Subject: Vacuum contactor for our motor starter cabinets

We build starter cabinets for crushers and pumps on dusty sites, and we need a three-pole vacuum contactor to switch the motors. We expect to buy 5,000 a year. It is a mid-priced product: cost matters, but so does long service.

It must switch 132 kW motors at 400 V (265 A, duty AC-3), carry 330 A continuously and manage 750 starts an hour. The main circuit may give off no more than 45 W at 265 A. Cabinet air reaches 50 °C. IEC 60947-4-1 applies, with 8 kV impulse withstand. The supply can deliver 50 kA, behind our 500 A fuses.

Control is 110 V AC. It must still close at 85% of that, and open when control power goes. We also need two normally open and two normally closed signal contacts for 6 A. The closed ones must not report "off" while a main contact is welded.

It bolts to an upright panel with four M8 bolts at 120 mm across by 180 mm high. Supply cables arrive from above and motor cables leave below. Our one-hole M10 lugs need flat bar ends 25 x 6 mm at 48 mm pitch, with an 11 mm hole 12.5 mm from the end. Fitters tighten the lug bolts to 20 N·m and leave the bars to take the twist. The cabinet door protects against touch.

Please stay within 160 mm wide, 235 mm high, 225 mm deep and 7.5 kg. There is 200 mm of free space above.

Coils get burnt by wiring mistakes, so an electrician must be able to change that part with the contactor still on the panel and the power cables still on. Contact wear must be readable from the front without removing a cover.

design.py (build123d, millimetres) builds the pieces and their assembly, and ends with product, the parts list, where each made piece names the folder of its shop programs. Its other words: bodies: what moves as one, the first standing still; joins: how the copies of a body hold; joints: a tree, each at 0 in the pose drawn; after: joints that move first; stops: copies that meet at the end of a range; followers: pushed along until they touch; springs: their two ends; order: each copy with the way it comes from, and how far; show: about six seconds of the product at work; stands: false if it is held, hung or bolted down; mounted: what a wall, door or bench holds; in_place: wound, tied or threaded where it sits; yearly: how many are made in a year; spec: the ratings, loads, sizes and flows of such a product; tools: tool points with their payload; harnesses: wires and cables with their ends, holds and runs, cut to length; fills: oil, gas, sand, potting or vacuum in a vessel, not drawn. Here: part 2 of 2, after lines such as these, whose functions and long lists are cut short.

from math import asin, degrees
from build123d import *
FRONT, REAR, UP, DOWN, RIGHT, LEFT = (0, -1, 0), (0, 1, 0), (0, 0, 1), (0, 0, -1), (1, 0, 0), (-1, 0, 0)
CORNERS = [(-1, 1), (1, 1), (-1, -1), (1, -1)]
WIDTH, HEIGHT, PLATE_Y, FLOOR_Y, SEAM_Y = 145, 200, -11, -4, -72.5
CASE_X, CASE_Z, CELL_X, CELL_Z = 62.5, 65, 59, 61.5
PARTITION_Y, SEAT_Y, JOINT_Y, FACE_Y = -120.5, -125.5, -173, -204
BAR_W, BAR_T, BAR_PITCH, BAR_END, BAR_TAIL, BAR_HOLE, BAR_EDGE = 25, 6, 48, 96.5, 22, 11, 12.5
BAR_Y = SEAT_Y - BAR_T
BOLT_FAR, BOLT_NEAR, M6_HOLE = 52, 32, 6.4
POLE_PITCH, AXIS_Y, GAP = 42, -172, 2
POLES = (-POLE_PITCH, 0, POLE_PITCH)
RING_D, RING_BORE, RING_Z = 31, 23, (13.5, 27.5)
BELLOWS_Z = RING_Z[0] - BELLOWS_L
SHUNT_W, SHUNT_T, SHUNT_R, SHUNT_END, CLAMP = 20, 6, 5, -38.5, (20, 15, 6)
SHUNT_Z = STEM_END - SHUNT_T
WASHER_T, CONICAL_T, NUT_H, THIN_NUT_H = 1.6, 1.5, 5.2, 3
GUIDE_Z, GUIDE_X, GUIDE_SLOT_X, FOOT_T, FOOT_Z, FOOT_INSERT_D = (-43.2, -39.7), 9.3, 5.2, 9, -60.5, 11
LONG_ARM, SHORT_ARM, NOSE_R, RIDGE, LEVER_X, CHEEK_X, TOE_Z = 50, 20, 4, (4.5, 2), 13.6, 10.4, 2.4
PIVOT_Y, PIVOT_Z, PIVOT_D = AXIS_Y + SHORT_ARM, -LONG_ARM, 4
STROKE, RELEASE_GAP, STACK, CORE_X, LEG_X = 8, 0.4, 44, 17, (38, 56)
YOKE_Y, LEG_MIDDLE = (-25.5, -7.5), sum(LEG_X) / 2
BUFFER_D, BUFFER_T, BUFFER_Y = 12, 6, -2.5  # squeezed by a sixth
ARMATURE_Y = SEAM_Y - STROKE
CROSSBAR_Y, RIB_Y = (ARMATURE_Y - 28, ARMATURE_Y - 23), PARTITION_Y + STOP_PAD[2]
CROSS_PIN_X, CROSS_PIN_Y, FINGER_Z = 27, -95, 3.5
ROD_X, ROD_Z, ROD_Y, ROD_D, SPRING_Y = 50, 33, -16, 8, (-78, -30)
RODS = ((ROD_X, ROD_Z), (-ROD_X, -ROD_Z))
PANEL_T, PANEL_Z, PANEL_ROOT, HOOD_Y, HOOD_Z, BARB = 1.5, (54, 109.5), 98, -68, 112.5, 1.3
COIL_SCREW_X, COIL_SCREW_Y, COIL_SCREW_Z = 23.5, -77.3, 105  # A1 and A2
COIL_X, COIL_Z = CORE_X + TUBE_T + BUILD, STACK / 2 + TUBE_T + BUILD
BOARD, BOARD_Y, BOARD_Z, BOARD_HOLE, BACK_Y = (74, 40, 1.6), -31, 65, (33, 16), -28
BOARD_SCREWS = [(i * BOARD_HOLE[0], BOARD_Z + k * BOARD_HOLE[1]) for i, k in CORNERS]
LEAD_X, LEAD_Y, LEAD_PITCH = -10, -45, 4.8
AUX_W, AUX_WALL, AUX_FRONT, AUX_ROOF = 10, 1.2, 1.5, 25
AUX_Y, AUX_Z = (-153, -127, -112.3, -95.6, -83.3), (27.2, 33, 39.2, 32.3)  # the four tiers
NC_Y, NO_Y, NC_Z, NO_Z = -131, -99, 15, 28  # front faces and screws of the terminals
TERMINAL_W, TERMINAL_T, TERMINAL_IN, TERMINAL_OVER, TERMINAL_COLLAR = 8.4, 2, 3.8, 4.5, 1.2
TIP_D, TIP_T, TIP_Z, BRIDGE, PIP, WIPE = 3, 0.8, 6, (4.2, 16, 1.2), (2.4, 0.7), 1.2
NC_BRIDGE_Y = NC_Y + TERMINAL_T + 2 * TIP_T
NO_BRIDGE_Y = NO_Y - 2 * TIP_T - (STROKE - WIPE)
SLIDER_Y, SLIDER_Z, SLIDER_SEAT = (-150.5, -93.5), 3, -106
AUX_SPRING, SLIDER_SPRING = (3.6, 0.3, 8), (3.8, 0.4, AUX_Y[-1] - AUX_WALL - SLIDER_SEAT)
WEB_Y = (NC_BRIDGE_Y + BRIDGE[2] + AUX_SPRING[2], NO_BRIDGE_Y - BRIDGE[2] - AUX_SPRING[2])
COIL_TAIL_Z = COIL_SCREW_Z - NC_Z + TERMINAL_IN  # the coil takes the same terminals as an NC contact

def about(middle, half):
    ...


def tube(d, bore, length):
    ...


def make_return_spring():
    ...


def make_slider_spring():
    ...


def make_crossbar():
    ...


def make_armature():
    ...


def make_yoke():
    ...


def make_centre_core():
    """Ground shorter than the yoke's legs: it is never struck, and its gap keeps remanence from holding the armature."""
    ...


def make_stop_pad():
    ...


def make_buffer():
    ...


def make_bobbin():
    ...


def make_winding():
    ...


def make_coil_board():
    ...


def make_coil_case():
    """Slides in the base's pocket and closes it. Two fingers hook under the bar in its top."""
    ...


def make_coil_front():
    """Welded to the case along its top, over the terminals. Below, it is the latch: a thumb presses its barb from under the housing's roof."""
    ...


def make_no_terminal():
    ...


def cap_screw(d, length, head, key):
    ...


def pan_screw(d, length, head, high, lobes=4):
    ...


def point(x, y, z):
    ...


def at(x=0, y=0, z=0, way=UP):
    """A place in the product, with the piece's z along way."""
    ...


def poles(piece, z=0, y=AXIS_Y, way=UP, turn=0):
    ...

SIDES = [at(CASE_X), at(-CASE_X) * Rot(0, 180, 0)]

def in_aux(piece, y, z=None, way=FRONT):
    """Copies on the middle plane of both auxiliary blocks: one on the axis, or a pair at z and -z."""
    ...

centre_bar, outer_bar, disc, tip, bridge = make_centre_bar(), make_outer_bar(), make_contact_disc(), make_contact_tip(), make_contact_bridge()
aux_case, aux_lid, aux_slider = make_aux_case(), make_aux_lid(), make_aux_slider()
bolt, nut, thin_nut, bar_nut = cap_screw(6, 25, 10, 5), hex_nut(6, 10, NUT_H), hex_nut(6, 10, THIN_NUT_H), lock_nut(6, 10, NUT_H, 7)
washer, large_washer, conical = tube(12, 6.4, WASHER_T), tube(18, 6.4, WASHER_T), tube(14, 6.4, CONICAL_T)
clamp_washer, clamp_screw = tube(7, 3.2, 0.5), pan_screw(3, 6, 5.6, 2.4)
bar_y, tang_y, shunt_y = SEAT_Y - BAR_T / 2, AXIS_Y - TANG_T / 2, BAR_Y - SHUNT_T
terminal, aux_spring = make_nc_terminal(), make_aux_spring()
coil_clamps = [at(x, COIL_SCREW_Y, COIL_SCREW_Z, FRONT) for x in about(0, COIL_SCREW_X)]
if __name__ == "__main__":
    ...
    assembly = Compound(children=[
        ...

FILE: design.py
        *poles(cap_screw(6, 65, 10, 5), BOLT_FAR, SEAT_Y + CONICAL_T, REAR),  # Post bolt
        *poles(cap_screw(6, 20, 10, 5), -BOLT_NEAR, SEAT_Y + CONICAL_T, REAR),  # Shunt bolt
        *[b for z in (BOLT_NEAR, -BOLT_FAR) for b in poles(bolt, z, PARTITION_Y + WASHER_T + CONICAL_T, REAR)],  # Bar bolt
        *[w for z in (BOLT_NEAR, -BOLT_FAR) for w in poles(large_washer, z, PARTITION_Y, REAR)],  # Bar washer
        *poles(bar_nut, BOLT_NEAR, BAR_Y, FRONT),  # Bar nut
        *poles(nut, BOLT_FAR, tang_y - CONICAL_T, FRONT),  # Joint nut
        *[c for z in (BOLT_FAR, -BOLT_NEAR) for c in poles(conical, z, SEAT_Y, REAR)],  # Conical washer
        *poles(conical, SHUNT_Z - WASHER_T, way=DOWN) + poles(conical, BOLT_FAR, tang_y, FRONT),  # Conical washer
        *[c for z in (BOLT_NEAR, -BOLT_FAR) for c in poles(conical, z, PARTITION_Y + WASHER_T, REAR)],  # Conical washer
        at() * make_crossbar(),  # Crossbar-1
        at(0, RIB_Y, 0, FRONT) * make_stop_pad(),  # Stop pad-1
        at() * make_armature(),  # Armature-1
        *[at(x, CROSS_PIN_Y, -25) * tube(6, 0, 50) for x in about(0, CROSS_PIN_X)],  # Cross pin
        *[at(x, ROD_Y, z, FRONT) * tube(ROD_D, 0, 80) for x, z in RODS],  # Guide pin
        *[at(x, SPRING_Y[1], z, FRONT) * make_return_spring() for x, z in RODS],  # Return spring
        at() * make_yoke(),  # Yoke-1
        *[at(x, BUFFER_Y, 0, FRONT) * make_buffer() for x in about(0, LEG_MIDDLE)],  # Buffer
        at() * make_centre_core(),  # Centre core-1
        at() * make_bobbin(),  # Bobbin-1
        at() * make_winding(),  # Winding-1
        at(0, BOARD_Y, BOARD_Z, FRONT) * make_coil_board(),  # Coil board-1
        at() * make_coil_case(),  # Coil case-1
        at() * make_coil_front(),  # Coil front-1
        *[at(x, YOKE_Y[0], z, REAR) * pan_screw(2.9, 16, 5.5, 2.4) for x, z in BOARD_SCREWS],  # Case screw
        *[clamp * Pos(0, -NC_Z, -TERMINAL_T) * terminal for clamp in coil_clamps],  # Coil terminal
        *[side * aux_case for side in SIDES],  # Aux case
        *[side * aux_lid for side in SIDES],  # Aux lid
        *[side * Pos(AUX_W / 2, 0) * aux_slider for side in SIDES],  # Aux slider
        *in_aux(terminal, NC_Y + TERMINAL_T, 0),  # NC terminal
        *in_aux(make_no_terminal(), NO_Y + TERMINAL_T, 0),  # NO terminal
        *in_aux(bridge, NC_BRIDGE_Y, way=REAR) + in_aux(bridge, NO_BRIDGE_Y),  # Contact bridge
        *in_aux(tip, NC_Y + TERMINAL_T + TIP_T, TIP_Z) + in_aux(tip, NO_Y, TIP_Z),  # Fixed tip
        *in_aux(tip, NC_BRIDGE_Y, TIP_Z) + in_aux(tip, NO_BRIDGE_Y + TIP_T, TIP_Z),  # Moving tip
        *in_aux(aux_spring, WEB_Y[0]) + in_aux(aux_spring, WEB_Y[1], way=REAR),  # Aux spring
        *in_aux(make_slider_spring(), SLIDER_SEAT, way=REAR),  # Slider spring
        *in_aux(clamp_washer, NC_Y, NC_Z) + in_aux(clamp_washer, NO_Y, NO_Z) + [clamp * clamp_washer for clamp in coil_clamps],  # Terminal washer
        *in_aux(clamp_screw, NC_Y - 0.5, NC_Z) + in_aux(clamp_screw, NO_Y - 0.5, NO_Z),  # Terminal screw
        *[clamp * Pos(0, 0, 0.5) * clamp_screw for clamp in coil_clamps],  # Terminal screw
    ])


def made(material, finish, *names):
    return {name: {"folder": name.lower().replace(" ", "_"), "material": material, "finish": finish} for name in names}


def copies(name, *numbers):
    return [f"{name}-{n}" for n in numbers]


def put(names, way=None, travel=40):
    step = {"put": [names] if isinstance(names, str) else names}
    return step | {"from": way, "travel": travel} if way else step


def group(name, *steps):
    return {"group": name, "steps": steps}


def pole_steps(n):
    """Brazes interrupter n and builds its drive on it."""
    return [
        group(f"fixed end {n}", put(f"Fixed stem-{n}"), put(f"Cap-{n}", DOWN), put(f"Contact disc-{n}", DOWN)),
        group(f"interrupter {n}", put(f"Moving stem-{n}"), put(f"Bellows-{n}", UP, 50), put(f"Insulator ring-{n}", UP),
              put(f"Vapour shield-{n}", UP), put(f"Contact disc-{n + 3}", UP), put(f"@fixed end {n}", UP)),
        group(f"crank {n}", put(f"Stem guide-{n}"), put(f"Foot insert-{n}", REAR), put(f"Lever-{n}", DOWN, 80),
              put(f"Pivot pin-{n}", RIGHT), put(f"Shunt clamp-{n}", UP, 60)),
        group(f"stud {n}", put(f"Stud-{n}"), put(f"Stud nut-{n}", UP), put(f"Conical washer-{n + 6}", UP), put(f"Shunt washer-{n}", UP)),
        # the bare hexagon is held while the stud nut is tightened
        group(f"pole {n}", put(f"@interrupter {n}"), put(f"Guide sleeve-{n}", DOWN, 50), put(f"Shunt-{n}", DOWN, 60), put(f"@stud {n}", DOWN),
              put(f"Contact spring-{n}", DOWN, 50), put(f"@crank {n}", DOWN, 80), put(f"Strike washer-{n}", DOWN),
              put(f"Setting nut-{n}", DOWN), put(f"Setting nut-{n + 3}", DOWN), put(f"Wear indicator-{n}", FRONT))]


def aux_steps(n, inward):
    """Builds auxiliary block n; its case is open toward inward."""
    nc, no = (2 * n - 1, 2 * n), (2 * n + 3, 2 * n + 4)
    terminals = [(f"NC terminal-{k}", k, REAR) for k in nc] + [(f"NO terminal-{k - 4}", k, FRONT) for k in no]
    return [
        *[group(f"terminal {k}", put(name), put(f"Fixed tip-{k}", way), put(f"Terminal washer-{k}", FRONT), put(f"Terminal screw-{k}", FRONT))
          for name, k, way in terminals],
        group(f"NC {n}", put(f"Contact bridge-{n}"), put(copies("Moving tip", *nc), FRONT)),
        group(f"NO {n}", put(f"Contact bridge-{n + 2}"), put(copies("Moving tip", *no), REAR)),
        group(f"slider {n}", put(f"Aux slider-{n}"), put(f"@NC {n}", UP),
              {"put": [f"@NO {n}"], "path": [[0, -3, 0], [0, 0, 30]]}, put(copies("Aux spring", n, n + 2), UP), put(f"Slider spring-{n}", REAR)),
        group(f"auxiliary {n}", put(f"Aux case-{n}"), *[put(f"@terminal {k}", inward) for k in nc + no],
              put(f"@slider {n}", inward), put(f"Aux lid-{n}", inward))]


BLACK, BLUE, NYLON = "#232325 plastic", "#4d657d plastic", "PA6-GF30 V0"
THREE, FOUR, SIX = (1, 2, 3), (1, 2, 3, 4), range(1, 7)
EACH_POLE = list(enumerate(POLES, 1))
EACH_AUX = [(1, CASE_X + AUX_W / 2), (2, -CASE_X - AUX_W / 2)]
LEAD_AMPS = 0.7  # rms at 750 starts an hour: 3.4 A for 150 ms, then 0.39 A through the coil

product = {
    "name": "Three-pole vacuum contactor, 265 A",
    "yearly": 5000,
    "pieces": {
        **made("PBT-GF30 V0", BLACK, "Base", "Bobbin"),
        **made("PBT-GF30 V0", "white plastic", "Guide sleeve"),
        **made("BMC", BLACK, "Pole housing", "Crossbar"),
        **made(NYLON, BLUE, "Front cover", "Aux slider"),
        **made(NYLON, "grey plastic", "Lever", "Stem guide"),
        **made("PA6 V0", BLUE, "Aux case", "Aux lid", "Coil front"),
        **made("PA6 V0", BLACK, "Coil case", "Wear indicator"),
        **made("copper ETP", "silver", "Centre bar", "Outer bar", "Pole post"),
        **made("copper OFHC", "copper", "Fixed stem", "Moving stem", "Cap", "Vapour shield"),
        **made("tungsten-copper contact", "copper", "Contact disc"),
        **made("ceramic Al2O3", "white ceramic", "Insulator ring"),
        **made("stainless steel 316L", "stainless steel", "Bellows"),
        **made("mild steel S235", "zinc steel", "Shunt clamp"),
        **made("bolt steel 23MnB4", "zinc steel", "Stud"),
        **made("spring steel", "steel", "Contact spring", "Return spring", "Aux spring", "Slider spring"),
        **made("electrical steel M400-50A", "steel", "Armature", "Yoke", "Centre core"),
        **made("rubber NBR", "black rubber", "Buffer"),
        **made("rubber FKM", "black rubber", "Stop pad"),
        **made("copper winding", "copper", "Winding"),
        **made("FR4", "green", "Coil board"),
        **made("brass C260", "brass", "NC terminal", "NO terminal", "Contact bridge"),
        "Coil terminal": {"folder": "nc_terminal", "material": "brass C260", "finish": "brass"},
        **{name: {"folder": "contact_tip", "material": "silver contact AgNi", "finish": "silver"} for name in ("Fixed tip", "Moving tip")},
        **{name: {"bought": size} | ({} if name == "Insert" else {"finish": "zinc steel"}) for name, size in {
            "Housing screw": "TAPPING 4.8x32", "Cover screw": "ISO4762 M5x30", "Insert": "INSERT M5x10",
            "Post bolt": "ISO4762 M6x65", "Shunt bolt": "ISO4762 M6x20", "Bar bolt": "ISO4762 M6x25",
            "Stud nut": "ISO4032 M6", "Bar nut": "ISO7040 M6", "Joint nut": "ISO4032 M6", "Setting nut": "ISO4035 M6",
            "Strike washer": "ISO7089 M6", "Guide pin": "ISO2338 8x80", "Case screw": "TAPPING 2.9x16",
            "Terminal screw": "ISO7045 M3x6", "Terminal washer": "ISO7089 M3"}.items()},
        "Pivot pin": {"bought": "centre-grooved pin ISO 8743 4 x 26", "material": "steel", "finish": "zinc steel", "grams": 2.6},
        "Cross pin": {"bought": "centre-grooved pin ISO 8743 6 x 50", "material": "steel", "finish": "zinc steel", "grams": 11},
        "Foot insert": {"bought": "knurled mould-in insert M6, 11 x 9", "material": "brass", "finish": "brass", "grams": 5,
                        "threads": [{"male": False, "d": 6, "pitch": 1, "from": [0, 0, 0], "to": [0, 0, FOOT_T]}]},
        "Shunt": {"bought": "flexible connector of 0.1 copper foils, 20 x 6, press-welded silver-plated ends, 400 A", "material": "copper", "finish": "copper", "grams": 66},
        **{name: {"bought": "large or penny washer ISO7093 M6, 18 x 1.6, zinc steel", "material": "mild steel", "finish": "zinc steel", "grams": 2.8}
           for name in ("Shunt washer", "Bar washer")},
        "Conical washer": {"bought": "conical washer DIN 6796 M6, 14 x 1.5, pressed flat", "material": "spring steel", "finish": "blackened steel", "grams": 1.4},
    },
    "bodies": {
        "frame": ["Base-1"],
        "crossbar": ["Crossbar-1", "Armature-1", "Stop pad-1", *copies("Cross pin", 1, 2), *copies("Aux slider", 1, 2), *copies("Aux spring", *FOUR),
                     *copies("Slider spring", 1, 2)],
        **{f"lever {n}": [f"Lever-{n}"] for n in THREE},
        **{f"stem {n}": [f"{name}-{n}" for name in ("Moving stem", "Wear indicator", "Stud", "Shunt washer", "Stud nut", "Strike washer", "Setting nut")]
           + [f"Contact disc-{n + 3}", f"Setting nut-{n + 3}", f"Conical washer-{n + 6}"] for n in THREE},
        **{f"bridge {n}": [f"Contact bridge-{n}", *copies("Moving tip", 2 * n - 1, 2 * n)] for n in FOUR},
    },
    "joins": [
        *[[f"Insert-{n}", "Pole housing-1", "overmould"] for n in FOUR],
        *[[f"Foot insert-{n}", f"Stem guide-{n}", "overmould"] for n in THREE],
        *[[f"{a}-{n}", f"{b}-{n}", "braze"] for n in THREE for a, b in (
            ("Contact disc", "Fixed stem"), ("Cap", "Fixed stem"), ("Cap", "Insulator ring"), ("Vapour shield", "Insulator ring"),
            ("Bellows", "Insulator ring"))],
        *[[f"Contact disc-{n + 3}", f"Moving stem-{n}", "braze"] for n in THREE],
        *[[f"Guide sleeve-{n}", f"Insulator ring-{n}", "glue"] for n in THREE],
        *[[f"Wear indicator-{n}", f"Moving stem-{n}", "snap"] for n in THREE],
        *[[f"Pivot pin-{n}", f"Stem guide-{n}", "press"] for n in THREE],
        *[join for n in (1, 2) for join in (
            [f"Cross pin-{n}", "Armature-1", "press"], [f"Aux case-{n}", "Pole housing-1", "snap"],
            [f"Guide pin-{n}", "Base-1", "press"],  # and captive in the crossbar's blind hole
            [f"Aux lid-{n}", f"Aux case-{n}", "weld"])],
        *[[f"Fixed tip-{n + k}", f"{kind} terminal-{n}", "weld"] for kind, k in (("NC", 0), ("NO", 4)) for n in FOUR],  # resistance welds
        *[[f"Moving tip-{n}", f"Contact bridge-{(n + 1) // 2}", "weld"] for n in range(1, 9)],
        ["Bobbin-1", "Centre core-1", "overmould"], ["Stop pad-1", "Crossbar-1", "press"],
        ["Coil front-1", "Coil case-1", "weld"], ["Coil front-1", "Pole housing-1", "snap"],
        ["Winding-1", "Bobbin-1", "glue"],  # wound on, taped and varnished
    ],
    "joints": [
        {"name": "magnet", "type": "slide", "on": "frame", "moves": "crossbar", "at": point(0, ARMATURE_Y, 0), "axis": REAR, "range": [0, STROKE]},
        *[{"name": f"lever {n}", "type": "hinge", "on": "frame", "moves": f"lever {n}", "at": point(x, PIVOT_Y, PIVOT_Z), "axis": LEFT,
           "range": [0, degrees(asin(STROKE / LONG_ARM))]} for n, x in EACH_POLE],
        *[{"name": f"stem {n}", "type": "slide", "on": "frame", "moves": f"stem {n}", "at": point(x, AXIS_Y, GUIDE_Z[1]), "axis": UP,
           "range": [0, GAP]} for n, x in EACH_POLE],  # with new contacts; worn ones let it rise 1.2 more
        *[{"name": f"bridge {n + k}", "type": "slide", "on": "crossbar", "moves": f"bridge {n + k}", "at": point(x, y, 0), "axis": FRONT,
           "range": [0, WIPE]} for n, x in EACH_AUX for k, y in ((0, NC_BRIDGE_Y), (2, NO_BRIDGE_Y))],
    ],
    "stops": [
        {"joint": "magnet", "at": 0, "between": ["Stop pad-1", "Pole housing-1"]},
        {"joint": "magnet", "at": STROKE, "between": ["Armature-1", "Yoke-1"]},
        *[{"joint": f"stem {n}", "at": GAP, "between": copies("Contact disc", n + 3, n)} for n in THREE],
    ],
    "followers": [
        # a lever follows the crossbar only until its contacts meet, and then lies slack
        *[{"joint": f"lever {n}", "between": [f"Lever-{n}", "Crossbar-1"], "toward": 1} for n in THREE],
        *[{"joint": f"stem {n}", "between": [f"Strike washer-{n}", f"Lever-{n}"], "toward": 1} for n in THREE],
        *[{"joint": f"bridge {n}", "between": [f"Moving tip-{2 * n}", f"Fixed tip-{2 * n}"], "toward": 1 if n < 3 else -1} for n in FOUR],
    ],
    "springs": [
        *[{"copy": f"Return spring-{n}", "from": ["frame", point(x, SPRING_Y[1], z)], "to": ["crossbar", point(x, SPRING_Y[0], z)]}
          for n, (x, z) in enumerate(RODS, 1)],
        # the shunt is a bolted flexible lead, and air presses each bellows shut with 56 N more
        *[{"copy": f"{name}-{n}", "from": ["frame", point(x, y, fixed)], "to": [f"stem {n}", point(x, AXIS_Y, moving)]} for n, x in EACH_POLE
          for name, y, fixed, moving in (("Contact spring", AXIS_Y, GUIDE_Z[1], SHUNT_Z - WASHER_T), ("Bellows", AXIS_Y, RING_Z[0], BELLOWS_Z),
                                         ("Shunt", BAR_Y - SHUNT_T / 2, -BOLT_NEAR, SHUNT_Z + SHUNT_T / 2))],
        *[{"copy": f"Aux spring-{n + k}", "from": ["crossbar", point(x, y, 0)], "to": [f"bridge {n + k}", point(x, y + way * AUX_SPRING[2], 0)]}
          for n, x in EACH_AUX for k, y, way in ((0, WEB_Y[0], -1), (2, WEB_Y[1], 1))],
        *[{"copy": f"Slider spring-{n}", "from": ["crossbar", point(x, SLIDER_SEAT, 0)], "to": ["frame", point(x, AUX_Y[-1] - AUX_WALL, 0)]}
          for n, x in EACH_AUX],
    ],
    "harnesses": [
        {"name": "Coil leads", "after": "Coil board-1",
         "ends": {"board": {"board": "Coil board-1", "ref": "J2", "out": FRONT},
                  "coil": {"on": "Winding-1", "by": "lead", "at": point(LEAD_X, LEAD_Y, COIL_Z), "out": UP, "row": RIGHT, "pitch": LEAD_PITCH}},
         "runs": [["board", 25, "coil"]],
         "wires": [["BUS", "board.1", "coil.1", "AWG22 red", LEAD_AMPS], ["COIL", "board.2", "coil.2", "AWG22 black", LEAD_AMPS]]},
        {"name": "Supply leads", "after": "Coil board-1",
         "ends": {"board": {"board": "Coil board-1", "ref": "J1", "out": FRONT},
                  **{f"a{n}": {"on": f"Coil terminal-{n}", "by": "solder", "at": point(x, COIL_SCREW_Y + TERMINAL_T, COIL_TAIL_Z + 3), "out": REAR}
                     for n, x in enumerate(about(0, COIL_SCREW_X), 1)}},
         "runs": [["board", 100, point(x / 2, -60, 60), point(x, -55, 80), f"a{n}"] for n, x in enumerate(about(0, COIL_SCREW_X), 1)],
         "wires": [["A1", "board.1", "a1.1", "AWG22 brown", LEAD_AMPS], ["A2", "board.2", "a2.1", "AWG22 blue", LEAD_AMPS]]},
    ],
    "fills": [{"in": f"Cap-{n}", "of": "vacuum", "litres": 0.015} for n in THREE],
    "order": [
        *pole_steps(1), *pole_steps(2), *pole_steps(3), *aux_steps(1, LEFT), *aux_steps(2, RIGHT),
        group("drive", put("Crossbar-1"), put("Armature-1", REAR), put(copies("Cross pin", 1, 2), UP, 60), put("Stop pad-1", FRONT)),
        group("switching head", put("Pole housing-1"), put(copies("Insert", *FOUR), FRONT),
              put(["Centre bar-1", *copies("Outer bar", 1, 2)], UP, 60), put(["Centre bar-2", *copies("Outer bar", 3, 4)], DOWN, 60),
              put(copies("Bar washer", *SIX) + copies("Conical washer", *SIX), REAR, 70), put(copies("Conical washer", *range(13, 19)), REAR, 70),
              put(copies("Bar bolt", *THREE), REAR, 90), put(copies("Bar nut", *THREE), FRONT, 60),
              put(copies("Post bolt", *THREE), REAR, 120), put(copies("Pole post", *THREE), FRONT, 60),
              *[put(f"@pole {n}", FRONT, 70) for n in THREE],
              put(copies("Conical washer", 10, 11, 12), FRONT), put(copies("Joint nut", *THREE), FRONT),
              put(copies("Bar bolt", 4, 5, 6) + copies("Shunt bolt", *THREE), REAR, 90), put("@drive", REAR, 90)),
        group("case", put("Coil case-1"), put(copies("Coil terminal", 1, 2), FRONT), put(copies("Terminal washer", 9, 10), FRONT),
              put(copies("Terminal screw", 9, 10), FRONT), put("Coil front-1", FRONT)),
        group("coil unit", put("Centre core-1"), put("Bobbin-1", FRONT, 60), {"put": ["Winding-1"], "in_place": "wound"},
              put("Coil board-1", FRONT, 60), put("@case", FRONT, 80), put(copies("Case screw", *FOUR), REAR, 50)),
        put("Base-1"), put(copies("Buffer", 1, 2) + copies("Guide pin", 1, 2), FRONT, 90), put("Yoke-1", FRONT, 100),
        put(copies("Return spring", 1, 2), FRONT, 70),
        put("@switching head", FRONT), put(copies("Housing screw", *FOUR), FRONT, 150),
        put("Front cover-1", FRONT), put(copies("Cover screw", *FOUR), FRONT),
        put("@auxiliary 1", RIGHT), put("@auxiliary 2", LEFT), put("@coil unit", UP, 170),
    ],
    "show": [{"move": {"magnet": value}, "seconds": 1.5} for value in (STROKE, 0, STROKE, 0)],
    "stands": False,
    "mounted": ["Base-1"],
    # Ratings of the main poles: 330 A AC-1, watts lost at 265 A AC-3, fault current behind fuses. The coil has its own 110 V AC supply.
    "spec": {"volts": 400, "amps": 330, "hz": 50, "ka": 50, "bil_kv": 8, "watts_lost": 36, "cooling": "AN", "ip": "IP00", "grams": 6530,
             "size": [WIDTH, -FACE_Y, HEIGHT / 2 + HOOD_Z],
             "mates": [[name, "bar end 25", point(i * BAR_PITCH, BAR_Y, k * BAR_END), FRONT] for name, (i, k) in zip(
                 copies("Centre bar", 1, 2) + copies("Outer bar", *FOUR), [(0, 1), (0, -1), *CORNERS])],
             "swap": {"pull": UP, "grip": "Coil case-1", "release": "latch", "live": False, "tools": False}},
}
